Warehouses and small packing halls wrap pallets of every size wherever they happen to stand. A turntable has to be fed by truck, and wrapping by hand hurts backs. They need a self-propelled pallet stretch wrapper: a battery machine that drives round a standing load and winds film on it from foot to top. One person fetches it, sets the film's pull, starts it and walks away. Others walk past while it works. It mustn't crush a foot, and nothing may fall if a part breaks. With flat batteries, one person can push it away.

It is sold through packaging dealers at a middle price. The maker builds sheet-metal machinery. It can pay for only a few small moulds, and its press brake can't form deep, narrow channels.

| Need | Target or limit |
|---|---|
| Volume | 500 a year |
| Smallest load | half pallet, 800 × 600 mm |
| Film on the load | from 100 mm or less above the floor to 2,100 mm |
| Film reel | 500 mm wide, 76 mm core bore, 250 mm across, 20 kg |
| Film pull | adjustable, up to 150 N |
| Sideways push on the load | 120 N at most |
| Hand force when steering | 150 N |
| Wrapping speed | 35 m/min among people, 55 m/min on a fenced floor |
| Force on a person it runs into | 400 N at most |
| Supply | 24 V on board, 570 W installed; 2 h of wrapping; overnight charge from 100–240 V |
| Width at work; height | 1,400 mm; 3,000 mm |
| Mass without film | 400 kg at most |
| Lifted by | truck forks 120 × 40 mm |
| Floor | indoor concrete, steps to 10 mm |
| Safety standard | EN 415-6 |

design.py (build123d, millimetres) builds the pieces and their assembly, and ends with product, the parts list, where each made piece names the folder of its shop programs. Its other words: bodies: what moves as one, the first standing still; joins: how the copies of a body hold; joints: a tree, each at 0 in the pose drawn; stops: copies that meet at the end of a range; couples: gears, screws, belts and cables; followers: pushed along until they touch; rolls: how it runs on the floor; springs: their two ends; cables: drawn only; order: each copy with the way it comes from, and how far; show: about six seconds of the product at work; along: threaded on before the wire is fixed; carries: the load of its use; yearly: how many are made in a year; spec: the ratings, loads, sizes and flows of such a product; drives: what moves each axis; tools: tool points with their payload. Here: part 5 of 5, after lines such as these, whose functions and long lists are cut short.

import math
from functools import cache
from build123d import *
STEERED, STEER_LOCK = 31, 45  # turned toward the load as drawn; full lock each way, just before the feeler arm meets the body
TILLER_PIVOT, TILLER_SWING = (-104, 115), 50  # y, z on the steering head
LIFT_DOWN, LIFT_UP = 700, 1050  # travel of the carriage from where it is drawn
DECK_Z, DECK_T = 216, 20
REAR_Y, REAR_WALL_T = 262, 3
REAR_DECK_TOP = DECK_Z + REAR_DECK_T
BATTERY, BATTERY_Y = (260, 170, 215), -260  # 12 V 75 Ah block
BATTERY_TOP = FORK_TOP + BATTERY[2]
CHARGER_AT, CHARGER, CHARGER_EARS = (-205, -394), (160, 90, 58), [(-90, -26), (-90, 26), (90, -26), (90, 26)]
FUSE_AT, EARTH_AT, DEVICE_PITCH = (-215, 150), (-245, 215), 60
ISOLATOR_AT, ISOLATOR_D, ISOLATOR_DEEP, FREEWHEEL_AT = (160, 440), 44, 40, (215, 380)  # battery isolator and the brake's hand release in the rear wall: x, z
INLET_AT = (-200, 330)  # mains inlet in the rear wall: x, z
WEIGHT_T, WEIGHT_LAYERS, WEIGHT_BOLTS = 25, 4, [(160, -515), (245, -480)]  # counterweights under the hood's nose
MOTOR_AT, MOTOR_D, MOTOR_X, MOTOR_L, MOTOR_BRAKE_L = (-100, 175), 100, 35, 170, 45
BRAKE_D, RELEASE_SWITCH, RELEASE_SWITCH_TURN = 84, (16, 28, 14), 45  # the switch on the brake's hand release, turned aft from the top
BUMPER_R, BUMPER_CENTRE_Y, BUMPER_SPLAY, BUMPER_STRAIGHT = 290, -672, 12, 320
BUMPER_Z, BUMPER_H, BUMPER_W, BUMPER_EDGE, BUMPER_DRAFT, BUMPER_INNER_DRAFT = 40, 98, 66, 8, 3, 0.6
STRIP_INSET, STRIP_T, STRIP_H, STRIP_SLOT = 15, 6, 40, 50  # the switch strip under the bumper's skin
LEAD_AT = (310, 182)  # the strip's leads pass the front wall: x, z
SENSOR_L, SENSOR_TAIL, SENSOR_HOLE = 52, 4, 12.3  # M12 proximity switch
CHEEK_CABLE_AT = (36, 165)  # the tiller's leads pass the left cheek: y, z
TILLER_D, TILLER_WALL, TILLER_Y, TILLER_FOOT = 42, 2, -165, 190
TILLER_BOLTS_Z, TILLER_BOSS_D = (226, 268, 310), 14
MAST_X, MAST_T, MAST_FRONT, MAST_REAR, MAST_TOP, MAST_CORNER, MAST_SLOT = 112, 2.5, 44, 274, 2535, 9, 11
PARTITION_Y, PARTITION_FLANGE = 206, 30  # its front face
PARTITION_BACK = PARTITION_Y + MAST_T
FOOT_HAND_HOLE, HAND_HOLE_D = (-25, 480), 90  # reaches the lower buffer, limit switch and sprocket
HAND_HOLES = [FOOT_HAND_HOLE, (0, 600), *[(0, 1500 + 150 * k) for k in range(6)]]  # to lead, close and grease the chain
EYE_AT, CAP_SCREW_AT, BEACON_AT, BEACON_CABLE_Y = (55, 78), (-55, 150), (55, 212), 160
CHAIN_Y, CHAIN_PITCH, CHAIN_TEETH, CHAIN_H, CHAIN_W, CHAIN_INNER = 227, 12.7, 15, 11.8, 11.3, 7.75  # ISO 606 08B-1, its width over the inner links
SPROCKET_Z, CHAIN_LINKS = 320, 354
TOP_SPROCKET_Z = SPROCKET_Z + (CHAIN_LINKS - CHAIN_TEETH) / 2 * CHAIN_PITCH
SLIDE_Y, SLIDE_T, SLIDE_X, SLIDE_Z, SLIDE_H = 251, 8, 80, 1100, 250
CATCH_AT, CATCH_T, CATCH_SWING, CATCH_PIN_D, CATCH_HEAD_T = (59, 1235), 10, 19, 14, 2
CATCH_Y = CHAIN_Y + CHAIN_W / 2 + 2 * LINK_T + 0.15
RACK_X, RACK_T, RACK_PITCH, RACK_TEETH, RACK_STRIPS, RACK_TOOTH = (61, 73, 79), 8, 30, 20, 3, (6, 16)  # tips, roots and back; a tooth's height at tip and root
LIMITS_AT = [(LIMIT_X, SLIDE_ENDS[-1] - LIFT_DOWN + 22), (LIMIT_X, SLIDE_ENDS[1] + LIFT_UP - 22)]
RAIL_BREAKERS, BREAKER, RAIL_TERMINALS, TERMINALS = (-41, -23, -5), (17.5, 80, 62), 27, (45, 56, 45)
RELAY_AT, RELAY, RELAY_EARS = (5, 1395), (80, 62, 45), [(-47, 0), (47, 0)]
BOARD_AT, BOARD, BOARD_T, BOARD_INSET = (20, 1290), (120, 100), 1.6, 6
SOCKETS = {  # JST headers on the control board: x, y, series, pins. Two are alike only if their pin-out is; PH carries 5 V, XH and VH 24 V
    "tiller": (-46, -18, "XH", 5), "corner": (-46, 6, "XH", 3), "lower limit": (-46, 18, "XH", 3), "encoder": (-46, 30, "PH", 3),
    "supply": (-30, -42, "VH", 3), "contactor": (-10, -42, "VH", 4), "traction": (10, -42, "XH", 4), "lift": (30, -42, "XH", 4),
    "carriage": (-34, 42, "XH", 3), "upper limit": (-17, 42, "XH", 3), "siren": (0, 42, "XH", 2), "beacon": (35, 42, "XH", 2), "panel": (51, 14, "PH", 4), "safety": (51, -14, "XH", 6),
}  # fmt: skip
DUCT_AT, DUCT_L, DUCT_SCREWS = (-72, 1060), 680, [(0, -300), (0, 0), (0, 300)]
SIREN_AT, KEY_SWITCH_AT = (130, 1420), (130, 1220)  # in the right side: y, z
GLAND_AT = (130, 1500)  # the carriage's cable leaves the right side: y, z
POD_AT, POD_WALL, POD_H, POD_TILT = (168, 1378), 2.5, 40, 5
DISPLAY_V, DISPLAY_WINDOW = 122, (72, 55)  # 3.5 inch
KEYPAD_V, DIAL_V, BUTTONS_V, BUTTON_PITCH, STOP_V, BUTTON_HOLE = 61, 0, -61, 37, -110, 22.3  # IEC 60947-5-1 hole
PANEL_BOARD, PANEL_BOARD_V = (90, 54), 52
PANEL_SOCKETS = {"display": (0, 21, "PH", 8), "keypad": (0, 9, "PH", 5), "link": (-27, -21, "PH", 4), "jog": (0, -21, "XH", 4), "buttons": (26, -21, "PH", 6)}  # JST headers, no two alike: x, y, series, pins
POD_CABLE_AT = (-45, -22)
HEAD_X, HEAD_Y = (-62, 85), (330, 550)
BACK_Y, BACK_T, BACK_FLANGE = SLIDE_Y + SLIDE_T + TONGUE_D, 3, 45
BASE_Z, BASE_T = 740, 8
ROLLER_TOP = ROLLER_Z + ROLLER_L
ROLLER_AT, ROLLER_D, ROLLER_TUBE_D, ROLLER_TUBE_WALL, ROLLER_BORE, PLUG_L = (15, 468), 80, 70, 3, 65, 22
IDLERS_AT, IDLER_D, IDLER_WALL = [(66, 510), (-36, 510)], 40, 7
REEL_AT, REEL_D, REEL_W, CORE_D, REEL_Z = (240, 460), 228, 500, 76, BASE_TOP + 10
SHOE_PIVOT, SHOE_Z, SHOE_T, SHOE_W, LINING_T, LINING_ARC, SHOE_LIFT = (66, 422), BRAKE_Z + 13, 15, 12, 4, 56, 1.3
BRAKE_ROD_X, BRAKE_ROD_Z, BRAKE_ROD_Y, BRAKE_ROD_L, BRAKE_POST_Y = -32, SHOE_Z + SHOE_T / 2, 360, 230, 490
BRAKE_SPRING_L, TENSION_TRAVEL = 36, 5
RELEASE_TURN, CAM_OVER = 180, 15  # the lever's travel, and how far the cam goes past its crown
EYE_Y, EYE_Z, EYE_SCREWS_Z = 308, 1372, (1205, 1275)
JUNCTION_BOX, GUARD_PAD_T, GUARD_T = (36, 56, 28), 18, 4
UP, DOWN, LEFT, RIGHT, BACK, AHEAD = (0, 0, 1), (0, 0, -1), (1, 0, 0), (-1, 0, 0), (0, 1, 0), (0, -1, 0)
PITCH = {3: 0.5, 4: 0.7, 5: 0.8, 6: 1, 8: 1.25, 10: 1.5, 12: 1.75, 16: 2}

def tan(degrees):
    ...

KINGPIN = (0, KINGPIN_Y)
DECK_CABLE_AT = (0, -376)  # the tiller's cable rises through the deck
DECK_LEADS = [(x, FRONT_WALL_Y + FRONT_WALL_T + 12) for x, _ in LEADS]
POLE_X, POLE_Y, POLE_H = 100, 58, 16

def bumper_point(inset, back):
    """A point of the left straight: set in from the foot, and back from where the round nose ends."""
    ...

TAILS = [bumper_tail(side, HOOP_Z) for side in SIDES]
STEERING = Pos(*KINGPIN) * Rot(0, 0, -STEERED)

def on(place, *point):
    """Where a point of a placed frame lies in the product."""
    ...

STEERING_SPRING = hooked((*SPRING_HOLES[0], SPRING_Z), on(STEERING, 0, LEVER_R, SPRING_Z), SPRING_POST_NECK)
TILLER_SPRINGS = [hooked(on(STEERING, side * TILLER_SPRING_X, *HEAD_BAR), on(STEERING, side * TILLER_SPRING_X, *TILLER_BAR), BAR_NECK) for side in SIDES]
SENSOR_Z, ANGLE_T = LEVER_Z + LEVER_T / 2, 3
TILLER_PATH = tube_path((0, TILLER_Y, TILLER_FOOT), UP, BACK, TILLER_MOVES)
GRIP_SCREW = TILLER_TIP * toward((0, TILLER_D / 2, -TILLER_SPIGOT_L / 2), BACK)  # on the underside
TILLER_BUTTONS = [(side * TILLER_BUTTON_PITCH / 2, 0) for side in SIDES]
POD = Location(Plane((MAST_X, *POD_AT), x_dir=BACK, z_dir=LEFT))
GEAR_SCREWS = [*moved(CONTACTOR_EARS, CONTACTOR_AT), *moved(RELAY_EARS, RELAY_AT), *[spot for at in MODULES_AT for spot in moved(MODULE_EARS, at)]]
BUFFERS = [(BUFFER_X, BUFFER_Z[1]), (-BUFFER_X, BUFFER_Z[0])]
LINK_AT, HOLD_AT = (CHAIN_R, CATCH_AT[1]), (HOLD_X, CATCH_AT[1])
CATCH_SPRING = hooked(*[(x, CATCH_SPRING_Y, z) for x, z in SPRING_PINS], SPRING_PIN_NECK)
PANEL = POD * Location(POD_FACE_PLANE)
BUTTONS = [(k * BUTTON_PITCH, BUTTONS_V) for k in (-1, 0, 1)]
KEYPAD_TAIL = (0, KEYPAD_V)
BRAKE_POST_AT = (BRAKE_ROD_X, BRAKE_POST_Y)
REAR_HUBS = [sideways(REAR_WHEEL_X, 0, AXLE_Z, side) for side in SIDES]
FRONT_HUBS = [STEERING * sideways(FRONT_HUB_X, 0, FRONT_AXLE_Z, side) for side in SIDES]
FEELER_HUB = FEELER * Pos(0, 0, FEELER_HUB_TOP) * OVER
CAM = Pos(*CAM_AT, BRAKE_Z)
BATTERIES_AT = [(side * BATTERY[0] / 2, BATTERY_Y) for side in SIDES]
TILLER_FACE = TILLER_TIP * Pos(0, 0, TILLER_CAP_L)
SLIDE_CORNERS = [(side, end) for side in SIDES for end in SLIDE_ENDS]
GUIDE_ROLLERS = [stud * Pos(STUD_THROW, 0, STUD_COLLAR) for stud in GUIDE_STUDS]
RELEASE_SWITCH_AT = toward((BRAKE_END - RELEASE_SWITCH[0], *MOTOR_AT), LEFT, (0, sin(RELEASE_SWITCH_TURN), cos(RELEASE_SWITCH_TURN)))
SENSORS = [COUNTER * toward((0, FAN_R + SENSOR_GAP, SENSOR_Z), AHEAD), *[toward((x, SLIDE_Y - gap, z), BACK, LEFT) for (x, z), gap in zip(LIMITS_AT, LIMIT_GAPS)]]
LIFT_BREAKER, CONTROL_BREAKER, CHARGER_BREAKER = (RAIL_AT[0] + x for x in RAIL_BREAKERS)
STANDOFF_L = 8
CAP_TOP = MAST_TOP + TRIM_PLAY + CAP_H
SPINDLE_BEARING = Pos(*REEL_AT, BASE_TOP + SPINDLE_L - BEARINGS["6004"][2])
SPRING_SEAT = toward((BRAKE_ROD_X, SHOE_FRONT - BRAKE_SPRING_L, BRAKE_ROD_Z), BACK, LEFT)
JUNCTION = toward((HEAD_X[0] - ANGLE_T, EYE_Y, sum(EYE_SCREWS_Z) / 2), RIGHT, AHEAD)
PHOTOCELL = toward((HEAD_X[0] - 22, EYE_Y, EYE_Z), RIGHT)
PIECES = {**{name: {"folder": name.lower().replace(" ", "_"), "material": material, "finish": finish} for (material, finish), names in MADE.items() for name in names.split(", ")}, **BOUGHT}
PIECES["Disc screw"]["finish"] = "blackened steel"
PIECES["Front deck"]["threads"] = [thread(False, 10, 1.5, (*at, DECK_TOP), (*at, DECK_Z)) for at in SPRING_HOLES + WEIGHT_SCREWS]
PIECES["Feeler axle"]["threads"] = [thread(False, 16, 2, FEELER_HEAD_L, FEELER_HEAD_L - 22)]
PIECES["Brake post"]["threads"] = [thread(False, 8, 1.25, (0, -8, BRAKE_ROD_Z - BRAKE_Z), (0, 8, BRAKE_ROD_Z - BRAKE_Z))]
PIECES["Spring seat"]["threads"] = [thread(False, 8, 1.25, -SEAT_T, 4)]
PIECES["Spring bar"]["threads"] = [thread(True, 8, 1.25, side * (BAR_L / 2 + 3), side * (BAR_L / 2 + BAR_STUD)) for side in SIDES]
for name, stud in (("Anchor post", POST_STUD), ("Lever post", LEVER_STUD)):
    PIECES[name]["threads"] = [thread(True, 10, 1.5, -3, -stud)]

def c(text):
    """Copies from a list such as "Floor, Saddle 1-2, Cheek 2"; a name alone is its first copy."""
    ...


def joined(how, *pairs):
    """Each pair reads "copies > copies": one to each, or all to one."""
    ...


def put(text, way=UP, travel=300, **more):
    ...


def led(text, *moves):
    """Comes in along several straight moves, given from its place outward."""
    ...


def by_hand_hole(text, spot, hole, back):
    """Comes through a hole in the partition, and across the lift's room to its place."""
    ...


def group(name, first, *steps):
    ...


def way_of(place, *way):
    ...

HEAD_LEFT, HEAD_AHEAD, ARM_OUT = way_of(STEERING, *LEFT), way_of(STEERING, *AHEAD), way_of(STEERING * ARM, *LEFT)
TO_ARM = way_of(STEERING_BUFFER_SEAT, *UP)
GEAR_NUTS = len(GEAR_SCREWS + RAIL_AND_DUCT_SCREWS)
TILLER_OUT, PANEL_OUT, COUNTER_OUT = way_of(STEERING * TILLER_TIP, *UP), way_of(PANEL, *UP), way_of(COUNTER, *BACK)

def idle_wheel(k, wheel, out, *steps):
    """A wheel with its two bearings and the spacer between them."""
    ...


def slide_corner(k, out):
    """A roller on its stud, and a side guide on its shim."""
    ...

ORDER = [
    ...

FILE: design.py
    put("Grommet 2-4"), put("Grommet 5-6, Wall washer 1-2", AHEAD), put("Wall bolt 1-2", AHEAD), put("Gusset bolt 1", RIGHT, 150), put("Gusset bolt 2", LEFT, 150), put("Steering buffer", TO_ARM, 60),
    # traction
    put("Transaxle, Traction motor, Motor brake, Release switch, Half shaft 1-2", UP, 600), put("Axle bolt 1-4", UP, 600), put("Wheel key 1-2", UP, 500),
    *[put(f"{name} {k}", way, 120) for k, way in ((1, LEFT), (2, RIGHT)) for name in ("Rear wheel", "Wheel disc", "Disc screw")],
    # steering
    group("kingpin housing", "Kingpin housing", put("Kingpin bearing outer 1, Kingpin bearing inner 1", DOWN, 40), put("Bearing spacer", UP, 90), put("Kingpin bearing outer 2, Kingpin bearing inner 2", UP, 40)),
    put("@kingpin housing"), put("Housing bolt 1-4"),
    group("tiller bracket", "Bracket front", put("Bracket side 1", HEAD_LEFT), put("Bracket side 2", -HEAD_LEFT), put("Spring bar 2", HEAD_LEFT, 150)),
    idle_wheel(1, "Front wheel 1, Front tyre 1", HEAD_LEFT), idle_wheel(2, "Front wheel 2, Front tyre 2", -HEAD_LEFT),
    group(
        "steering head", "Kingpin", put("Front axle", HEAD_LEFT), put("Head plate", UP, 150), put("Buffer lug", HEAD_AHEAD, 40), put("Cheek 1", HEAD_LEFT), put("Cheek 2", -HEAD_LEFT), put("Spring bar 1, Stop pin", HEAD_LEFT),
        put("Pivot bush 1, Grommet 7", HEAD_LEFT, 150), put("Pivot bush 2", -HEAD_LEFT), put("Tiller buffer", HEAD_AHEAD, 60), put("@tiller bracket", HEAD_AHEAD + Vector(UP) * tan(30), 170), put("Tiller pivot", HEAD_LEFT, 200), put("Pivot washer", -HEAD_LEFT), put("Pivot nut", -HEAD_LEFT),
        put("Tiller spring 1", HEAD_LEFT, 150), put("Tiller spring 2", DOWN, 200),
        *[put(f"{name} {k}, {name} {k + 2}", way, 200) for k, way in ((1, HEAD_LEFT), (2, -HEAD_LEFT)) for name in ("Bar washer", "Bar nut")],
        *[put(name, way, 200) for k, way in ((1, HEAD_LEFT), (2, -HEAD_LEFT)) for name in (f"@wheel {k}", f"Axle cap {k}", f"Cap bolt {k}")],
    ),
    put("@steering head", DOWN, 350), put("Kingpin spacer"), group("spring lever", "Spring lever", put("Lever post", DOWN, 60), put("Post nut", UP, 40)), put("@spring lever"), put("Kingpin washer"), put("Kingpin nut"),
    put("Anchor post"), put("Stop sleeve 1-2"), put("Steering spring"),
    *[put(f"Nose weight {k}, Nose weight {k + WEIGHT_LAYERS}") for k in range(1, WEIGHT_LAYERS + 1)], group("bridge", "Weight bridge", put("Top weight", UP, 60)), put("@bridge"), put("Weight washer 1-4"), put("Weight bolt 1-4"),
    group("corner counter", "Sensor bracket", put("Proximity switch 1", COUNTER_OUT, 60), put("Sensor nut 1", COUNTER_OUT, 60), put("Sensor nut 2", -COUNTER_OUT, 60)), put("@corner counter", COUNTER_OUT, 100), put("Sensor screw 1-2"),
    # bumper
    group("bumper", "Bumper", put("Switch strip, Clamp plate 1-2", DOWN, 120), put("Bumper band", BACK, 600)), put("@bumper", AHEAD, 500),
    put("Bumper screw 1-4", way_of(TAILS[0], *UP), 60), put("Bumper screw 5-8", way_of(TAILS[1], *UP), 60),
    # mast, built lying flat
    group("lift drive", "Lift gearbox, Lift motor, Lift shaft", put("Sprocket key", LEFT, 150), put("Drive sprocket", BACK, 60), put("Sprocket screw", UP, 300)),
    group("top wheel", "Top sprocket", put("Sprocket bearing outer, Sprocket bearing inner", BACK, 30)),
    group("tensioner", "Tensioner", put("Sprocket stub", BACK, 40), put("@top wheel", BACK, 40), put("Stub clip", RIGHT, 100)),
    group("catch", "Catch", put("Catch dog, Chain link", BACK, 60), put("Tail pin, Hold screw, Link plate 1", AHEAD, 60), put("Link plate 2", AHEAD, 60)),
    group(
        "slide", "Slide plate", put("Tongue", BACK, 40), put("Tongue plate", BACK, 40), put("Lower roller lug 1-2, Upper roller lug 1-2", AHEAD, 60), put("Spring pin", AHEAD, 80),
        *[step for k, (side, _) in enumerate(SLIDE_CORNERS, 1) for step in slide_corner(k, (side, 0, 0))],
        put("Catch pin", BACK, 80), put("Catch spacer", AHEAD, 80), put("@catch", AHEAD, 80), put("Catch clip", LEFT, 100), put("Catch spring", AHEAD, 80),
    ),
    group(
        "pod", "Pod", put("Display", -PANEL_OUT, 80), put("Display glass, Keypad, Legend plate", PANEL_OUT, 60), put("Jog dial, Push button 1-3, Stop button", PANEL_OUT, 70), put("Ring nut 1-5", -PANEL_OUT, 80),
    ),
    group("cap", "Mast cap", put("Beacon", UP, 40), put("Ring nut 6", DOWN, 40)),
    group(
        "mast", "Partition", put(f"Tensioner nut 1-4, Gear nut 1-{GEAR_NUTS}, Standoff 1-4", BACK, 20), put("Lift plate", AHEAD, 60), put("Buffer plate 1-2", AHEAD, 60),
        group("left side", "Left mast side", put("Standoff 5-8", RIGHT, 20), *[put(f"Rack {k + 1}", AHEAD) for k in range(RACK_STRIPS)]), put("@left side", LEFT, 120), put("Right mast side", RIGHT, 120), put("Mast foot", DOWN, 40), put("Mast top", UP, 40), put("Eye boss", UP, 40),
        group("lower buffer", "Buffer post 2", put("Stop sleeve 4", BACK, 50)), by_hand_hole("@lower buffer", BUFFERS[1], FOOT_HAND_HOLE, 10), put("Buffer screw 2", AHEAD, 220),
        put("Proximity switch 2-3", AHEAD), put("Sensor nut 3-4", AHEAD), by_hand_hole("Sensor nut 5", LIMITS_AT[0], FOOT_HAND_HOLE, 48), by_hand_hole("Sensor nut 6", LIMITS_AT[1], HAND_HOLES[-1], 48),
        put("@lift drive", AHEAD), put("Lift bolt 1-4", AHEAD, 220), put("@slide", UP, 1500),
        group("upper buffer", "Buffer post 1", put("Stop sleeve 3", BACK, 50)), led("@upper buffer", (0, 10, 0), (0, 0, 150)), put("Buffer screw 1", AHEAD, 220),
        put("@tensioner", AHEAD), put("Tensioner washer 1-4", AHEAD, 220), put("Tensioner screw 1-4", AHEAD, 220), put("Draw bolt", UP, 60), {"put": c("Chain"), "in_place": "threaded"},
        by_hand_hole("Link clip", LINK_AT, HAND_HOLES[2], -7),
        put("Panel board", LEFT, 40), put("Board screw 5-8", LEFT, 40), put("@pod", LEFT, 60), led("Pod screw 1-3", (-60, 0, 0), (0, -200, 0)),
        put("Cable gland, Siren", RIGHT, 50), led("Gland nut, Ring nut 7", (40, 0, 0), (0, -150, 0)),
        put("Mast brace", AHEAD, 200), put("Brace washer 1-2", LEFT, 120), put("Brace washer 3-4", RIGHT, 120), put("Brace bolt 1-2", LEFT, 120), put("Brace bolt 3-4", RIGHT, 120),
        led("Brace nut 1-2", (-30, 0, 0), (0, -150, 0)), led("Brace nut 3-4", (30, 0, 0), (0, -150, 0)),
        put("Contactor, Safety relay, Traction module, Lift module, Terminal rail, Cable duct, Control board", AHEAD, 220), put(f"Gear screw 1-{len(GEAR_SCREWS)}, Rail screw 1-5, Board screw 1-4", AHEAD, 220),
        put("Power breaker 1-2, Control breaker, Terminal block", AHEAD, 220),
        put("Key switch", RIGHT, 50), led("Ring nut 8", (40, 0, 0), (0, -150, 0)), put("Mast cover", AHEAD, 100), put("Cover screw 1", LEFT, 120), put("Cover screw 2-5", RIGHT, 120), put("Cap spacer, Grommet", UP, 40), put("@cap", UP, 60), put("Cap washer", UP, 120), put("Eye bolt, Cap screw", UP, 120),
    ),
    put("@mast", UP, 450), put("Foot bolt 1-6", UP, 450),
    # film carriage
    group("brake roller", "Roller tube", put("Roller plug", DOWN, 40), put("Roller journal", UP, 40), put("Roller cover", UP, 620), put("Roller bearing outer 1, Roller bearing inner 1", DOWN, 40), put("Roller pin", DOWN, 40)),
    *[group(f"idler {k}", f"Idler {k}", put(f"Idler bearing outer {2 * k - 1}, Idler bearing inner {2 * k - 1}", DOWN, 30), put(f"Idler bearing outer {2 * k}, Idler bearing inner {2 * k}", UP, 30),
            put(f"Lower idler pin {k}", DOWN, 30), put(f"Upper idler pin {k}", UP, 30)) for k in (1, 2)],
    group("neck", "Roller housing", put("Neck bearing outer, Neck bearing inner", UP, 30)),
    group("brake plate", "Brake plate", put("@neck", DOWN, 40), put("Neck screw 1-3", UP, 40), put("Brake post", UP, 40), put("Pin screw 6", DOWN, 40)),
    group("cam", "Cam shaft", put("Release cam", DOWN, 60), put("Cam pin", BACK, 50)),
    group("shoe", "Brake shoe", put("Brake lining", BACK, 40), put("Shoe pivot", DOWN, 40), put("Shoe clip", RIGHT, 160)),
    group("upper centre", "Upper centre", put("Roller bearing outer 2, Roller bearing inner 2", DOWN, 30)),
    group("spindle", "Spindle", put("Spindle clip", DOWN, 100), put("Lower centre", DOWN, 100), put("Drag washer", DOWN, 30), put("@upper centre", UP, 40), put("Axle cap 5", UP, 80), put("Cap bolt 5", UP, 100)),
    group("carriage frame", "Carriage base", put("Carriage back", UP, 40), put("Carriage shelf", UP, 40), led("Bracket nut 1-2", (20, 0, 0), (0, 100, 0)), put("Guard pad", DOWN, 40), put("Foot guard", DOWN, 40)),
    put("@carriage frame", BACK, 100), put("Tongue bolt 1-4", BACK),
    put("@brake roller", BACK, 200), put("@idler 1", BACK, 100), put("@idler 2", BACK, 100), put("Roller screw, Pin screw 1-2", DOWN, 60),
    put("@brake plate", UP, 100), put("Shelf bolt 1-2, Pin screw 3-4", UP, 150), put("Drum key", LEFT, 100), put("Brake drum", UP, 120), put("Axle cap 4", UP, 120), put("Cap bolt 4", UP, 120),
    put("Brake rod", BACK), led("Brake nut 5", (0, -125, 0), (0, 0, 120)), led("Brake nut 6", (0, -125, 0), (0, 0, 120)), led("@shoe", (0, -75, 0), (0, 0, 120)), put("Pin screw 5", DOWN, 40),
    put("Cam bush, Cam stop 1-2", UP, 120), put("Cam washer", UP, 120), put("@cam", UP, 120), put("Cam clip", RIGHT, 160), led("Brake spring", (0, -60, 0), (0, 0, 120)), led("Spring seat", (0, -25, 0), (0, 0, 120)), led("Brake nut 1", (0, -20, 0), (0, 0, 120)),
    put("Brake nut 3", BACK, 100), put("Brake nut 4", BACK, 100), put("Brake nut 2", BACK, 60), put("Tension knob", BACK, 60), put("Brake cover", UP, 120), put("Brake cover screw 1-4, Blanking cap", UP, 120), put("Release lever", UP, 60), put("Lever screw", LEFT, 100),
    group("photocell", "Photocell bracket", put("Photocell", RIGHT, 60), put("Photocell nut 1", RIGHT, 60), put("Photocell nut 2", LEFT, 60)), put("@photocell", RIGHT, 100), put("Junction box", RIGHT, 100), put("Photocell screw 1-2", RIGHT, 100),
    put("@spindle", UP, 200), put("Spindle screw", DOWN, 60),
    # supply, hood, tiller and feeler
    put("Charger, Main fuse, Earth lug", UP, 450), put("Charger screw 1-4, Deck screw 1-2, Earth screw", UP, 450),
    put("Mains inlet, Battery isolator, Freewheel knob", BACK, 60), put("Inlet screw 1-2, Isolator screw 1-2", BACK, 60), put("Ring nut 9", AHEAD, 60),
    led("Battery pad 1-2", (0, -20, 0), (0, 0, 450)), led("Battery pad 3", (-20, 0, 0), (0, 0, 450)), led("Battery pad 4", (20, 0, 0), (0, 0, 450)), put("Battery 1", UP, 450), put("Battery 2", UP, 450),
    group("strap", "Battery strap", put("Battery pad 5-6", DOWN, 60)), put("@strap", UP, 450), put("Strap bolt 1-2", UP, 450),
    group("hood", "Hood", put("Left lamp, Right lamp", AHEAD, 150), led("Left lug", (-40, 0, 0), (0, 60, 0)), led("Right lug", (40, 0, 0), (0, 60, 0)), put("Hood insert 1-2", BACK, 30)),
    led("@hood", (0, 0, 200), (0, -1000, 0)), put("Hood screw 1-2", BACK, 60),
    group("tiller cap", "Tiller cap", put("Drive button 1-2", TILLER_OUT, 40)),
    group("tiller", "Tiller", put("Handle loop 1", HEAD_LEFT, 40), put("Handle loop 2", -HEAD_LEFT, 40), put("Tiller boss 1-3", HEAD_AHEAD, 60),
          put("Tiller grommet", DOWN, 30), put("@tiller cap", TILLER_OUT, 40), put("Grip screw", way_of(STEERING * GRIP_SCREW, *UP), 30)),
    put("@tiller", UP, 200), put("Tiller bolt 1-3", HEAD_AHEAD, 200),
    idle_wheel(3, "Feeler rim, Feeler tyre", DOWN),
    group("feeler wheel", "Feeler axle", put("@wheel 3", DOWN, 120), put("Axle cap 3", DOWN, 60), put("Cap bolt 3", DOWN, 60), put("Feeler rod", UP, 40), put("Lock nut", UP, 240), put("Feeler nut 2", UP, 240)),
    group("feeler arm", "Arm flange", put("Feeler arm", DOWN, 200), put("Feeler boss", UP, 60), put("Arm plug", ARM_OUT, 40)),
    put("@feeler arm", ARM_OUT), put("Arm bolt 1-3", DOWN, 30), put("@feeler wheel", DOWN, 200), put("Feeler nut 1", UP, 150),
    put("Film reel", UP, 620),
]  # fmt: skip


def hinge(name, on_body, at, axis, **more):
    """It moves the body of its own name."""
    return {"name": name, "type": "hinge", "on": on_body, "moves": name, "at": list(at), "axis": list(axis), **more}


def cable(d, finish, *route):
    """A cable along the corners of its route, each bent at four diameters where there is room; a name changes the body that carries it."""
    body, stops = "chassis", []
    for item in route:
        if isinstance(item, str):
            body = item
        else:
            stops.append((body, Vector(item)))
    runs = [b[1] - a[1] for a, b in zip(stops, stops[1:])]
    ways = [run.normalized() for run in runs]
    room = [run.length * (0.95 if k in (0, len(runs) - 1) else 0.48) for k, run in enumerate(runs)]
    through = [(*stops[0], ways[0])]
    for k, (body, corner) in enumerate(stops[1:-1]):
        back = min(max(4 * d * tan(ways[k].get_angle(ways[k + 1]) / 2), d), room[k], room[k + 1])
        through += [(body, corner - ways[k] * back, ways[k]), (body, corner + ways[k + 1] * back, ways[k + 1])]
    return {"d": d, "finish": finish, "through": [[body, list(at), list(way)] for body, at, way in [*through, (*stops[-1], ways[-1])]]}


PLUS, MINUS, LOOM, EARTH = "red rubber", "black rubber", "grey rubber", "green rubber"
POLE_AT, POLE_TOP = BATTERY_Y + POLE_Y, BATTERY_TOP + POLE_H
INNER_POLE, OUTER_POLE = BATTERIES_AT[0][0] - POLE_X, BATTERIES_AT[0][0] + POLE_X
RISER_Y = 60  # the leads rise behind the mast's cover, clear of the lift's motor
CONTACTOR_Y, TRACTION_Y, LIFT_MODULE_Y, BREAKERS_Y, TERMINALS_Y = (PARTITION_Y - high for high in (58, 42, 32, BREAKER[2], TERMINALS[2]))
BOARD_Y = PARTITION_BACK - STANDOFF_L - BOARD_T
MOTOR_TOP, CHARGER_END, WALL_BACK = MOTOR_AT[1] + MOTOR_D / 2 - 2, CHARGER_AT[0] + CHARGER[0] / 2, REAR_Y + REAR_WALL_T
OVER_BATTERIES = BATTERY_TOP + 20  # the leads from the nose cross the batteries and their strap
INLET_Y, PANEL_BOARD_TOP = WALL_BACK - 22, STANDOFF_L - MAST_T + BOARD_T
LANES = ["right bumper", "tiller", "left bumper", "corner", "lower limit", "encoder"]  # side by side in the duct
GUARD_Z = BASE_Z - GUARD_PAD_T - GUARD_T / 2


def riser(x, low, high, y):
    """In under the cover, up the mast, and back to a terminal on the partition."""
    return (x, -30, low), (x, RISER_Y, low), (x, RISER_Y, high), (x, y, high)


def jumper(a, b, y):
    """From one terminal on the partition out to y and back to another."""
    return a, (a[0], y, a[2]), (b[0], y, b[2]), b


def socket(name, y=BOARD_Y):
    return BOARD_AT[0] + SOCKETS[name][0], y, BOARD_AT[1] + SOCKETS[name][1]


def relay(x, z, y=PARTITION_Y - RELAY[2]):
    return RELAY_AT[0] + x, y, RELAY_AT[1] + z


def to_relay(x, low, terminal):
    """Up the mast to a terminal of the safety relay."""
    return *riser(x, low, relay(*terminal)[2], 80), relay(*terminal, 110), relay(*terminal)


def up_duct(name, low, high):
    k = LANES.index(name)
    lane, foot, x, y = -92 + 8 * k, DUCT_AT[1] - DUCT_L / 2 - 30, DUCT_AT[0] - 2 - 7 * (k % 2), TERMINALS_Y + 5 + 6 * (k // 2)
    return (lane, RISER_Y, low), (lane, RISER_Y, foot), (x, y, foot), (x, y, high)


def ducted(name, low):
    """Up the duct and through one of its slots to a header on the board's edge."""
    route = up_duct(name, low, BOARD_AT[1] - 30 + 40 * (LANES.index(name) // 2))
    return *route, (DUCT_AT[0] + 24, *route[-1][1:]), socket(name, 150), socket(name)


def bumper_lead(name, side):
    """From an end of the switch strip, under the gusset's bolt, through front wall and deck, and out of the duct's top to the safety relay."""
    (end_x, end_y), (x, z), y, low = bumper_point(STRIP_INSET, BUMPER_STRAIGHT), LEAD_AT, DECK_LEADS[0][1], BUMPER_Z + STRIP_SLOT / 2
    route = up_duct(name, OVER_BATTERIES, RELAY_AT[1] + 20)
    body = [(end_x, end_y, low), (x, -392, low), (x, -392, z), (x, y, z), (x, y, OVER_BATTERIES), (x / 3, -250, OVER_BATTERIES)]
    return *[(side * p[0], *p[1:]) for p in body], (route[0][0], -30, OVER_BATTERIES), *route, relay(-RELAY[0] / 2, 20, route[-1][1])


def in_pod(*points):
    return [on(POD, *p) for p in points]


def panel_socket(name, z=PANEL_BOARD_TOP):
    return PANEL_SOCKETS[name][0], PANEL_BOARD_V + PANEL_SOCKETS[name][1], z


def through_side(aside):
    """From inside the mast through the hole under the pod."""
    u, v = POD_CABLE_AT[0] + aside, POD_CABLE_AT[1]
    return in_pod((u, v, -25), (u, v, 20))


def tiller_wires(k):
    """Down the tiller's tube, round the hinge, in through the left cheek and out between the cheeks; then in a slack loop to the middle of the deck."""
    tube = [TILLER_PATH @ t for t in (0.98, 0.66, 0.6, 0.54, 0.48, 0.42, 0.36, 0.3)]
    aside = 5 * k - 2.5
    y, z, hole_y, hole_z = TILLER_Y + aside, 135.5 - aside, CHEEK_CABLE_AT[0], CHEEK_CABLE_AT[1] - aside
    foot = [(11, y, TILLER_BOLTS_Z[-1] + 30), (11, y, z), (43, y, z)]
    head = [(43, -70, z + 10), (43, hole_y, hole_z), (0, hole_y, hole_z), (0, 100, hole_z)]
    return (
        "tiller", on(STEERING * TILLER_FACE, TILLER_BUTTONS[k][0], 0, -20), *[on(STEERING, *p) for p in [*tube[1:], *foot]],
        "steering", *[on(STEERING, *p) for p in head], "chassis", (aside, DECK_CABLE_AT[1], hole_z), (aside, DECK_CABLE_AT[1], OVER_BATTERIES - aside),
    )  # fmt: skip


# Rails: 24 V (29.4 V on charge) from the two 12 V 75 Ah blocks, linked through the isolator in the rear wall; 60 A main fuse; 10 mm2 leads.
#   24 V switched, 60 A: contactor -> traction module (45 A; motor 21 A rated, 45 A peak, 6 mm2; brake output 1 A, through the safety relay)
#     and, through the rail's 16 A breaker, lift module (15 A; motor 8 A rated, 15 A peak, 2.5 mm2).
#   24 V control, 4 A breaker on the rail and key switch: control board, and from it safety relay, three proximity switches, beacon, siren and tiller buttons.
#   5 V 0.5 A, from the control board's converter: its controller, the lift's encoder, panel board, display, keypad, jog dial and push buttons.
#   0 V: battery minus -> traction module (10 mm2), and battery minus -> the terminal block's four bridged poles (4 mm2), which return charger (10 A), lift module (15 A) and control board (1 A).
#     The modules' inputs are isolated, so their signal grounds carry none of it.
#   Mains 100-240 V: inlet -> charger (its own fuse; 24 V 10 A through the terminal block and the rail's second 16 A breaker; its inhibit contact goes on to the board); earth to its own screw.
#   A breaker that has tripped resets when the isolator is turned off and on, so no cover comes off for it.
#   Every lead ends in a keyed JST plug that fits only headers of its own pin-out.
# The board gives each module PWM and direction. Stop button (both contacts), the bumper's switch strip and the foot guard go to the safety relay; any one of them opens both its paths, without the controller.
#   The first feeds the contactor's coil and both modules' enable inputs: the drives lose power, and the worm holds the carriage. A welded contactor bars the reset by its mirror contact.
#   The second lies in the brake coil's own lead: the brake falls in 30 ms later, on its varistor, whatever the coasting motor feeds back into the module.
#   While the third push button is held, the relay overrides strip and guard, never the stop loop, and the controller allows only reverse at creep speed and raising the carriage.
#   The freewheel knob lifts the brake, and the cart is pushed by hand. The brake's release switch lies in the stop loop, so nothing drives until the knob is back in and the relay reset.
# Battery, traction and supply leads are single cores; a cable of several cores (mains, charger, brake, lift motor, sensors, buttons, boards) is drawn as one line
CABLES = [
    # battery link, plus and minus
    *[cable(7, MINUS, (s * INNER_POLE, POLE_AT, POLE_TOP), (s * INNER_POLE, POLE_AT, z), (s * INNER_POLE, y, z), (x, y + 30, z), (x, WALL_BACK - ISOLATOR_DEEP, z))
      for s, x, y, z in ((1, ISOLATOR_AT[0] + 9, -120, ISOLATOR_AT[1] - 7), (-1, ISOLATOR_AT[0] - 9, -80, ISOLATOR_AT[1] + 7))],
    cable(7, PLUS, (-OUTER_POLE, POLE_AT, POLE_TOP), (-OUTER_POLE, POLE_AT, 372), (FUSE_AT[0], FUSE_AT[1] - 12, 372), (FUSE_AT[0], FUSE_AT[1] - 12, REAR_DECK_TOP + 24)),
    cable(7, PLUS, (FUSE_AT[0], FUSE_AT[1] + 12, REAR_DECK_TOP + 24), (FUSE_AT[0], FUSE_AT[1] + 12, 385), (-180, -30, 385), *riser(5, 385, 750, CONTACTOR_Y)),
    cable(7, MINUS, (OUTER_POLE, POLE_AT, POLE_TOP), (OUTER_POLE, POLE_AT, 372), *riser(20, 372, 845, TRACTION_Y)),
    cable(7, PLUS, *jumper((34, CONTACTOR_Y, 770), (34, TRACTION_Y, 845), 105)),
    # the return from the terminal block to battery minus
    cable(5, MINUS, (OUTER_POLE - 8, POLE_AT, POLE_TOP), (OUTER_POLE - 8, POLE_AT, 358), *riser(32, 358, 1116, 85), (24, 115, 1116), (24, TERMINALS_Y, 1116)),
    # traction motor; its brake by way of the safety relay, and the brake's release switch
    *[cable(6, colour, (x0, MOTOR_AT[0], MOTOR_TOP), (x0, MOTOR_AT[0], 300), *riser(x1, 300, 845, TRACTION_Y)) for colour, x0, x1 in ((PLUS, 130, 41), (MINUS, 160, 49))],
    cable(4, LOOM, *jumper((-5, TRACTION_Y, 912), relay(-10, 12), 72)),
    cable(5, LOOM, (228, MOTOR_AT[0], MOTOR_TOP - 8), (228, MOTOR_AT[0], 315), *to_relay(66, 315, (35, 12))),
    cable(4, LOOM, *[on(RELEASE_SWITCH_AT, BRAKE_D / 2 + RELEASE_SWITCH[2] + out, 0, RELEASE_SWITCH[0] / 2) for out in (0, 30)], (200, -30, 280), *to_relay(74, 280, (24, 24))),
    cable(5, MINUS, (FREEWHEEL_AT[0], WALL_BACK - 34, FREEWHEEL_AT[1]), (FREEWHEEL_AT[0], 100, FREEWHEEL_AT[1]), (243, MOTOR_AT[0], 340), (243, MOTOR_AT[0], MOTOR_TOP - 6)),  # Bowden cable
    # lift: plus from the contactor through its breaker, minus to the terminal block, and the motor
    cable(5, PLUS, *jumper((44, CONTACTOR_Y, 780), (LIFT_BREAKER, BREAKERS_Y, 1105), 88)),
    cable(5, PLUS, *jumper((LIFT_BREAKER, BREAKERS_Y, 1165), (LIFT_BREAKER, LIFT_MODULE_Y, 1040), 76)),
    cable(5, MINUS, *jumper((58, LIFT_MODULE_Y, 1040), (58, TERMINALS_Y, 1116), 120)),
    cable(8, MINUS, (57, 130, SPROCKET_Z + 246), (57, 130, 610), (57, 40, 610), (57, 40, 978), (57, LIFT_MODULE_Y, 978)),
    # charger, earth and the control supply
    cable(7, MINUS, (INLET_AT[0] + 4, INLET_Y, INLET_AT[1]), (INLET_AT[0] + 4, 60, INLET_AT[1]), (INLET_AT[0] + 4, -150, 356), (CHARGER_END + 30, -380, 356), (CHARGER_END + 30, -380, 268), (CHARGER_END, -380, 268)),
    cable(3, EARTH, (INLET_AT[0] - 8, INLET_Y, INLET_AT[1]), (INLET_AT[0] - 8, EARTH_AT[1], INLET_AT[1]), (EARTH_AT[0] + 11, EARTH_AT[1], 290), (EARTH_AT[0] + 11, EARTH_AT[1], REAR_DECK_TOP + 10)),
    cable(8, MINUS, (CHARGER_END, -402, 268), (CHARGER_END + 45, -402, 268), (CHARGER_END + 45, -402, 362), *riser(-40, 362, 1150, 90), (28, 110, 1150), (28, TERMINALS_Y, 1150)),
    cable(5, PLUS, *jumper((35, TERMINALS_Y, 1155), (CHARGER_BREAKER, BREAKERS_Y, 1165), 115)),
    cable(5, PLUS, *jumper((5, CONTACTOR_Y, 772), (CHARGER_BREAKER, BREAKERS_Y, 1105), 120)),
    cable(5, PLUS, *jumper((CHARGER_BREAKER, BREAKERS_Y, 1118), (CONTROL_BREAKER, BREAKERS_Y, 1105), 105)),
    cable(3, PLUS, (CONTROL_BREAKER, BREAKERS_Y, 1165), (CONTROL_BREAKER, KEY_SWITCH_AT[0] - 5, 1165), (CONTROL_BREAKER, KEY_SWITCH_AT[0] - 5, KEY_SWITCH_AT[1] - 4), (34 - MAST_X, KEY_SWITCH_AT[0] - 5, KEY_SWITCH_AT[1] - 4)),
    cable(3, PLUS, (34 - MAST_X, KEY_SWITCH_AT[0], KEY_SWITCH_AT[1] + 5), (socket("supply")[0], KEY_SWITCH_AT[0], KEY_SWITCH_AT[1] + 5), socket("supply", 160), socket("supply")),
    cable(4, LOOM, *jumper((48, TERMINALS_Y, 1155), socket("supply"), 135)),  # 0 V and the charger's inhibit
    # outputs of the control board
    cable(4, LOOM, *jumper((20, CONTACTOR_Y, 780), socket("contactor"), 132)),
    cable(4, LOOM, *jumper((36, TRACTION_Y, 912), socket("traction"), 140)),
    cable(4, LOOM, *jumper((48, LIFT_MODULE_Y, 1040), socket("lift"), 140)),
    cable(4, LOOM, socket("siren"), socket("siren", SIREN_AT[0]), (socket("siren")[0], *SIREN_AT), (34 - MAST_X, *SIREN_AT)),
    cable(4, LOOM, socket("beacon"), socket("beacon", BEACON_CABLE_Y), (BEACON_AT[0], BEACON_CABLE_Y, CAP_TOP - 12.5), (BEACON_AT[0], BEACON_AT[1] - 11, CAP_TOP - 12.5)),
    # its inputs
    *[cable(4, LOOM, *tiller_wires(k), (-84, -250, z), *ducted("tiller", z)) for k, z in enumerate((OVER_BATTERIES + 2.5, OVER_BATTERIES - 2.5))],
    cable(4, LOOM, on(SENSORS[0], 0, 0, -SENSOR_L - SENSOR_TAIL), on(SENSORS[0], 0, 0, -SENSOR_L - 26), on(SENSORS[0], 0, 0, -SENSOR_L - 26) + (0, 0, 349 - SENSOR_Z), (-68, -250, 349), *ducted("corner", 349)),
    cable(4, LOOM, on(SENSORS[1], 0, 0, -SENSOR_L - SENSOR_TAIL), *ducted("lower limit", LIMITS_AT[0][1])),
    cable(4, LOOM, (25, 150, SPROCKET_Z + 246), (25, 150, 600), *ducted("encoder", 600)),
    cable(4, LOOM, *jumper(tuple(on(SENSORS[2], 0, 0, -SENSOR_L - SENSOR_TAIL)), socket("upper limit"), 150)),
    # safety relay
    *[cable(4, LOOM, *bumper_lead(name, side)) for name, side in (("left bumper", 1), ("right bumper", -1))],
    cable(4, LOOM, *jumper(relay(35, -22), socket("safety"), 140)),
    cable(4, LOOM, *jumper(relay(-20, -22), socket("carriage"), 138)),
    cable(5, LOOM, relay(30, 0), relay(30, 0, 128), *through_side(4), *in_pod((-58, -70, 22), (-45, STOP_V, 24)), on(PANEL, -11, STOP_V, -26)),
    cable(3, LOOM, *[on(PANEL, *p, -26) for p in ((BUTTON_PITCH, BUTTONS_V - 11), (BUTTON_PITCH, STOP_V), (11, STOP_V))]),
    # the carriage's lead hangs in a loop that is long enough for the whole lift
    cable(6, MINUS, relay(-20, RELAY[1] / 2, 180), relay(-20, 70, 180), (RELAY_AT[0] - 20, *GLAND_AT), (-175, *GLAND_AT), (-175, 200, 880), (-135, EYE_Y, 880),
          "lift", on(JUNCTION, 0, 0, 70), on(JUNCTION, 0, 0, JUNCTION_BOX[2])),
    cable(4, LOOM, "lift", on(JUNCTION, 0, JUNCTION_BOX[1] / 2, 16), (HEAD_X[0] - 19, BACK_Y - 1, 1325), (20, BACK_Y - 1, 1325), (20, EYE_Y, EYE_Z), on(PHOTOCELL, 0, 0, -50 - SENSOR_TAIL)),
    cable(4, LOOM, "lift", on(JUNCTION, 0, -JUNCTION_BOX[1] / 2, 16), (HEAD_X[0] - 19, EYE_Y, GUARD_Z), (HEAD_X[0] - 2, EYE_Y, GUARD_Z)),
    # panel
    cable(4, LOOM, socket("panel"), socket("panel", 118), *through_side(-5), *in_pod(panel_socket("link", 24), panel_socket("link"))),
    cable(3, LOOM, *in_pod(panel_socket("display"), panel_socket("display", 20), (0, 100, 10), (0, 128, 7)), on(PANEL, 0, DISPLAY_V + 8, -POD_WALL - 6)),
    cable(1, LOOM, *in_pod(panel_socket("keypad"), panel_socket("keypad", 20)), on(PANEL, *KEYPAD_TAIL, 0)),
    cable(4, LOOM, *in_pod(panel_socket("jog"), panel_socket("jog", 23)), on(PANEL, 0, DIAL_V + 11, -17)),
    *[cable(4, LOOM, *in_pod(panel_socket("buttons"), panel_socket("buttons", 21), (26, -20, 21)), on(PANEL, x, y + 11, -25)) for x, y in BUTTONS],
]  # fmt: skip
TENSION_TURNS = 360 * TENSION_TRAVEL / PITCH[8]
LIFT_RATIO = 360 / (CHAIN_TEETH * CHAIN_PITCH)  # degrees of the sprocket to a millimetre of lift
product = {
    "name": "Self-propelled pallet stretch wrapper",
    "yearly": 500,
    "pieces": PIECES,
    "bodies": {
        "chassis": c("Floor"),
        "left wheel": c("Half shaft 1, Wheel key 1, Rear wheel 1, Wheel disc 1, Disc screw 1"),
        "right wheel": c("Half shaft 2, Wheel key 2, Rear wheel 2, Wheel disc 2, Disc screw 2"),
        "steering": c(
            "Kingpin, Kingpin bearing inner 1-2, Bearing spacer, Kingpin spacer, Spring lever, Kingpin washer, Kingpin nut, Lever post, Post nut, Head plate, Buffer lug, Tiller buffer, Cheek 1-2, Front axle, Spring bar 1, Bar washer 1-2, Bar nut 1-2, Stop pin, Pivot bush 1-2, Grommet 7, "
            "Wheel bearing inner 1-6, Wheel spacer 1-3, Axle cap 1-3, Cap bolt 1-3, Arm flange, Feeler arm, Feeler boss, Arm plug, Arm bolt 1-3, Feeler axle, Feeler rod, Lock nut, Feeler nut 1-2"
        ),
        "left front wheel": c("Front wheel 1, Front tyre 1, Wheel bearing outer 1-2"),
        "right front wheel": c("Front wheel 2, Front tyre 2, Wheel bearing outer 3-4"),
        "feeler": c("Feeler rim, Feeler tyre, Wheel bearing outer 5-6"),
        "tiller": c("Bracket front, Bracket side 1-2, Spring bar 2, Bar washer 3-4, Bar nut 3-4, Tiller pivot, Pivot washer, Pivot nut, Tiller, Handle loop 1-2, Tiller cap, Drive button 1-2, Tiller bolt 1-3, Tiller boss 1-3, Tiller grommet, Grip screw"),
        "drive sprocket": c("Lift shaft, Sprocket key, Drive sprocket, Sprocket screw"),
        "top sprocket": c("Top sprocket, Sprocket bearing outer"),
        "lift": c(
            "Slide plate, Tongue, Tongue plate, Lower roller lug 1-2, Upper roller lug 1-2, Guide stud 1-4, Guide nut 1-4, Guide shim 1-4, Guide 1-4, Guide screw 1-8, "
            "Catch pin, Catch clip, Catch spacer, Spring pin, Carriage back, Carriage base, Carriage shelf, Tongue bolt 1-4, Brake plate, Shelf bolt 1-2, "
            "Idler bearing inner 1-4, Lower idler pin 1-2, Upper idler pin 1-2, Pin screw 1-6, Roller pin, Roller screw, Roller bearing inner 1-2, Roller housing, Neck bearing outer, Neck screw 1-3, "
            "Shoe pivot, Shoe clip, Brake post, Cam bush, Cam washer, Cam stop 1-2, Brake cover, Blanking cap, Brake cover screw 1-4, Photocell bracket, Photocell screw 1-2, Photocell, Photocell nut 1-2, "
            "Junction box, Bracket nut 1-2, Guard pad, Foot guard, Spindle, Drag washer, Spindle clip, Spindle screw, Axle cap 5, Cap bolt 5"
        ),
        **{f"guide roller {k}": c(f"Guide roller {k}") for k in range(1, len(GUIDE_ROLLERS) + 1)},
        "catch": c("Catch, Catch dog, Hold screw, Tail pin, Chain link, Link plate 1-2, Link clip"),
        "brake roller": c("Roller tube, Roller cover, Roller plug, Roller journal, Roller bearing outer 1, Neck bearing inner, Drum key, Brake drum, Axle cap 4, Cap bolt 4"),
        "first idler": c("Idler 1, Idler bearing outer 1-2"),
        "second idler": c("Idler 2, Idler bearing outer 3-4"),
        "reel": c("Lower centre, Film reel"),
        "upper centre": c("Upper centre, Roller bearing outer 2"),
        "shoe": c("Brake shoe, Brake lining"),
        "tension": c("Brake rod, Spring seat, Brake nut 1-6, Tension knob"),
        "release": c("Cam shaft, Release cam, Cam pin, Cam clip, Release lever, Lever screw"),
    },

    "joins": [
        # MIG fillets, made in a jig before coating
        *joined(
            "weld", "Fork pocket 1-2 > Floor", "Saddle 1-2 > Fork pocket 1-2", "Cross wall > Floor", "Inner wall 1-2 > Floor", "Inner wall 1-2 > Cross wall", "Front wall > Floor", "Gusset 1-2 > Front wall",
            "Fork pocket 1-2, Battery tray > Front wall", "Fork pocket 1-2, Battery tray > Cross wall", "Fork pocket 1-2 > Rear wall", "Skid 1-2 > Floor",
            "Skirt 1-2 > Floor", "Skirt 1-2 > Cross wall", "Inner wall 1-2 > Rear deck", "Inner wall 1-2 > Rear wall", "Rear wall > Floor", "Front wall, Cross wall, Gusset 1-2, Stop post 1-2, Steering lug > Front deck",
            "Front axle > Kingpin", "Head plate > Kingpin", "Cheek 1-2, Buffer lug > Head plate", "Cheek 1-2 > Front axle", "Cheek 1-2 > Spring bar 1", "Cheek 1-2 > Stop pin", "Bracket side 1-2 > Bracket front", "Bracket side 1-2 > Spring bar 2",
            "Handle loop 1-2, Tiller boss 1-3 > Tiller", "Feeler arm > Arm flange", "Feeler boss > Feeler arm", "Bumper ear 1-2 > Front wall", "Top weight > Weight bridge",
            "Lift plate, Buffer plate 1-2, Left mast side, Right mast side > Partition", "Left mast side, Right mast side > Mast foot", "Left mast side, Right mast side, Partition, Eye boss > Mast top", f"Rack 1-{RACK_STRIPS} > Left mast side",
            "Slide plate, Tongue plate > Tongue", "Lower roller lug 1-2, Upper roller lug 1-2 > Slide plate", "Carriage base, Carriage shelf > Carriage back",
        ),
        # The hood's inserts are melted in, the clinch nuts and standoffs are swaged in, and the rubber sleeves, plugs and grommets are stretched or squeezed into place
        *joined(
            "press", "Pivot bush 1-2 > Cheek 1-2", "Kingpin bearing outer 1-2 > Kingpin housing", "Kingpin bearing inner 1-2 > Kingpin",
            "Wheel bearing outer 1-2 > Front wheel 1", "Wheel bearing outer 3-4 > Front wheel 2", "Wheel bearing outer 5-6 > Feeler rim", "Wheel bearing inner 1-4 > Front axle", "Wheel bearing inner 5-6 > Feeler axle",
            "Stop sleeve 1-4 > Stop post 1-2, Buffer post 1-2", "Tiller grommet > Tiller", "Arm plug > Feeler arm", "Hood insert 1-2 > Left lug, Right lug",
            f"Tensioner nut 1-4, Gear nut 1-{GEAR_NUTS}, Standoff 1-4 > Partition", "Bracket nut 1-2 > Carriage back", "Standoff 5-8 > Left mast side", "Sprocket stub > Tensioner", "Sprocket bearing outer > Top sprocket", "Sprocket bearing inner > Sprocket stub", 
            "Catch pin, Spring pin > Slide plate", "Catch dog, Tail pin > Catch", "Cam bush, Cam stop 1-2 > Brake plate", "Release cam, Cam shaft > Cam pin",
            "Idler bearing outer 1-2 > Idler 1", "Idler bearing outer 3-4 > Idler 2", "Idler bearing inner 1-4 > Lower idler pin 1, Upper idler pin 1, Lower idler pin 2, Upper idler pin 2",
            "Roller plug, Roller journal > Roller tube", "Roller bearing outer 1-2 > Roller plug, Upper centre", "Roller bearing inner 1-2 > Roller pin, Spindle",
            "Neck bearing outer > Roller housing", "Neck bearing inner > Roller journal", "Blanking cap > Brake cover", "Grommet > Mast top", "Grommet 2-4 > Front deck", "Grommet 5-6 > Front wall", "Grommet 7 > Cheek 1",
        ),
        *joined("glue", "Left lamp, Right lamp, Left lug, Right lug > Hood", "Bumper band, Switch strip > Bumper", "Display, Display glass, Keypad > Pod", "Roller cover > Roller tube", "Brake lining > Brake shoe", "Carriage base, Foot guard > Guard pad",
                "Battery pad 1-2 > Cross wall", "Battery pad 3-4 > Front deck", "Battery pad 5-6 > Battery strap"),
        *joined("snap", "Power breaker 1-2, Control breaker, Terminal block > Terminal rail"),
        *joined("rests", "Film reel > Lower centre"),
    ],  # fmt: skip
    "joints": [
        hinge("left wheel", "chassis", REAR_HUBS[0].position, LEFT),
        hinge("right wheel", "chassis", REAR_HUBS[1].position, LEFT),
        hinge("steering", "chassis", (*KINGPIN, DECK_Z), UP, range=[STEERED - STEER_LOCK, STEERED + STEER_LOCK], holds_by="load"),  # the spring leans the feeler on the pallet, and without one turns the head to its inner stop
        hinge("left front wheel", "steering", FRONT_HUBS[0].position, HEAD_LEFT),
        hinge("right front wheel", "steering", FRONT_HUBS[1].position, HEAD_LEFT),
        hinge("feeler", "steering", FEELER_HUB.position, UP),
        hinge("tiller", "steering", on(STEERING, 0, *TILLER_PIVOT), HEAD_LEFT, range=[0, TILLER_SWING]),
        {"name": "lift", "type": "slide", "on": "chassis", "moves": "lift", "at": [0, SLIDE_Y, CATCH_AT[1]], "axis": UP, "range": [-LIFT_DOWN, LIFT_UP]},
        *[hinge(f"guide roller {k}", "lift", at.position, LEFT) for k, at in enumerate(GUIDE_ROLLERS, 1)],
        hinge("drive sprocket", "chassis", (0, CHAIN_Y, SPROCKET_Z), AHEAD),
        hinge("top sprocket", "chassis", (0, CHAIN_Y, TOP_SPROCKET_Z), AHEAD),
        hinge("catch", "lift", (CATCH_AT[0], CATCH_Y, CATCH_AT[1]), AHEAD, range=[0, CATCH_SWING], holds_by="load"),  # the carriage's weight on the chain keeps it open
        hinge("brake roller", "lift", (*ROLLER_AT, ROLLER_TOP), UP),
        hinge("first idler", "lift", (*IDLERS_AT[0], ROLLER_TOP), UP),
        hinge("second idler", "lift", (*IDLERS_AT[1], ROLLER_TOP), UP),
        hinge("reel", "lift", (*REEL_AT, REEL_Z), UP),
        hinge("upper centre", "lift", SPINDLE_BEARING.position, UP),
        hinge("shoe", "lift", (*SHOE_PIVOT, SHOE_Z), UP, range=[0, SHOE_LIFT]),
        {"name": "tension", "type": "screw", "on": "lift", "moves": "tension", "at": [*BRAKE_POST_AT, BRAKE_ROD_Z], "axis": BACK, "pitch": PITCH[8], "range": [-TENSION_TURNS, TENSION_TURNS]},
        hinge("release", "lift", CAM.position, UP, range=[0, RELEASE_TURN], holds_by=c("Cam washer, Release cam")),
    ],
    "stops": [
        {"joint": "steering", "at": STEERED - STEER_LOCK, "between": c("Spring lever, Stop sleeve 1")},
        {"joint": "steering", "at": STEERED - STEER_LOCK, "between": c("Feeler arm, Steering buffer")},
        {"joint": "steering", "at": STEERED + STEER_LOCK, "between": c("Spring lever, Stop sleeve 2")},
        {"joint": "tiller", "at": 0, "between": c("Tiller, Tiller buffer")},
        {"joint": "tiller", "at": TILLER_SWING, "between": c("Bracket side 1, Stop pin")},
        {"joint": "lift", "at": -LIFT_DOWN, "between": c("Guide 3, Stop sleeve 4")},
        {"joint": "lift", "at": LIFT_UP, "between": c("Guide 2, Stop sleeve 3")},
        {"joint": "catch", "at": 0, "between": c("Catch dog, Slide plate")},
        {"joint": "catch", "at": CATCH_SWING, "between": c("Catch dog, Slide plate")},
        {"joint": "tension", "at": -TENSION_TURNS, "between": c("Brake nut 3, Brake post")},
        {"joint": "tension", "at": TENSION_TURNS, "between": c("Brake nut 5, Brake post")},
        {"joint": "release", "at": 0, "between": c("Cam pin, Cam stop 1")},
        {"joint": "release", "at": RELEASE_TURN, "between": c("Cam pin, Cam stop 2")},
        {"joint": "shoe", "at": 0, "between": c("Brake lining, Brake drum")},
    ],
    "couples": [
        {"follows": "drive sprocket", "drive": "lift", "ratio": LIFT_RATIO, "between": c("Drive sprocket, Chain link"), "belt": "Chain-1"},
        {"follows": "top sprocket", "drive": "drive sprocket", "between": c("Top sprocket, Drive sprocket"), "belt": "Chain-1"},
    ],
    "followers": [{"joint": "shoe", "between": c("Brake shoe, Release cam"), "toward": -1}],
    "springs": [
        {"copy": "Steering spring-1", "from": ["chassis", STEERING_SPRING[0]], "to": ["steering", STEERING_SPRING[1]]},
        *[{"copy": f"Tiller spring-{k}", "from": ["steering", a], "to": ["tiller", b]} for k, (a, b) in enumerate(TILLER_SPRINGS, 1)],
        {"copy": "Catch spring-1", "from": ["catch", CATCH_SPRING[0]], "to": ["lift", CATCH_SPRING[1]]},
        {"copy": "Brake spring-1", "from": ["tension", SPRING_SEAT.position], "to": ["shoe", on(SPRING_SEAT, 0, 0, BRAKE_SPRING_L)]},
    ],
    "rolls": {"along": AHEAD, "wheels": [["left wheel", "Rear wheel-1"], ["right wheel", "Rear wheel-2"]]},
    # 400 W at 2600 rpm is 1.47 Nm; 35:1 at 85% gives 43 Nm, half to each wheel, and 74 rpm or 68 m/min.
    # The controller wraps at 35 to 65 m/min (40 at most where people walk), slows to 50 while the corner counter is on, and drives by the tiller at 20, in reverse at 12.
    # It gains speed, and sheds it in reverse, at 0.25 m/s2. With a 20 kg reel at the top, 423 Nm hold the nose down; 150 N of film, trailing 60 degrees aft, take 268 and the ramp 60.
    # 150 W at 2400 rpm is 0.6 Nm; 100:1 at 45% gives 27 Nm or 880 N in the chain, and 24 rpm or 4.6 m/min.
    # One motor drives both wheels through the differential, and the lift has no brake but its self-locking worm
    "drives": [
        *[{"joint": f"{side} wheel", "by": c(f"Transaxle, Half shaft {k}"), "rated": 21, "peak": 45, "speed": 445, "brake": True} for k, side in ((1, "left"), (2, "right"))],
        {"joint": "lift", "by": c("Lift gearbox, Lift shaft"), "rated": 850, "peak": 1700, "speed": 76, "brake": True},
    ],
    "tools": [{"on": "Lower centre-1", "at": [*REEL_AT, REEL_Z + REEL_W / 2], "payload_kg": 20}],
    "cables": CABLES,
    "carries": [{"on": ["Lower centre-1"], "newtons": 200}],
    "order": ORDER,
    "show": [
        {"move": {"steering": STEERED, "lift": -LIFT_DOWN + 20, "release": RELEASE_TURN}, "seconds": 1.2},
        {"move": {"release": 0, "tension": 720}, "seconds": 0.6},
        {"move": {"roll": 900, "left front wheel": 515, "right front wheel": 515, "lift": LIFT_UP - 20, "feeler": -340, "reel": 450, "brake roller": -1290, "first idler": 2580, "second idler": 2580}, "seconds": 2.5, "steady": True},
        {"move": {"steering": -10, "lift": 0, "feeler": -500, "reel": 670, "brake roller": -1930, "first idler": 3860, "second idler": 3860}, "seconds": 1.2},
        {"move": {"steering": STEERED, "tiller": 45}, "seconds": 0.8},
    ],
    "spec": {
        "grams": 300000,
        "volts": 24,
        "watts": 570,
        "loads": [
            {"on": "Feeler tyre-1", "newtons": 120, "way": LEFT},  # the pallet
            {"on": "Roller cover-1", "newtons": 150, "way": RIGHT},  # the film
            {"on": "Handle loop-1", "newtons": 150, "way": HEAD_LEFT},  # a hand that steers
        ],
    },
}
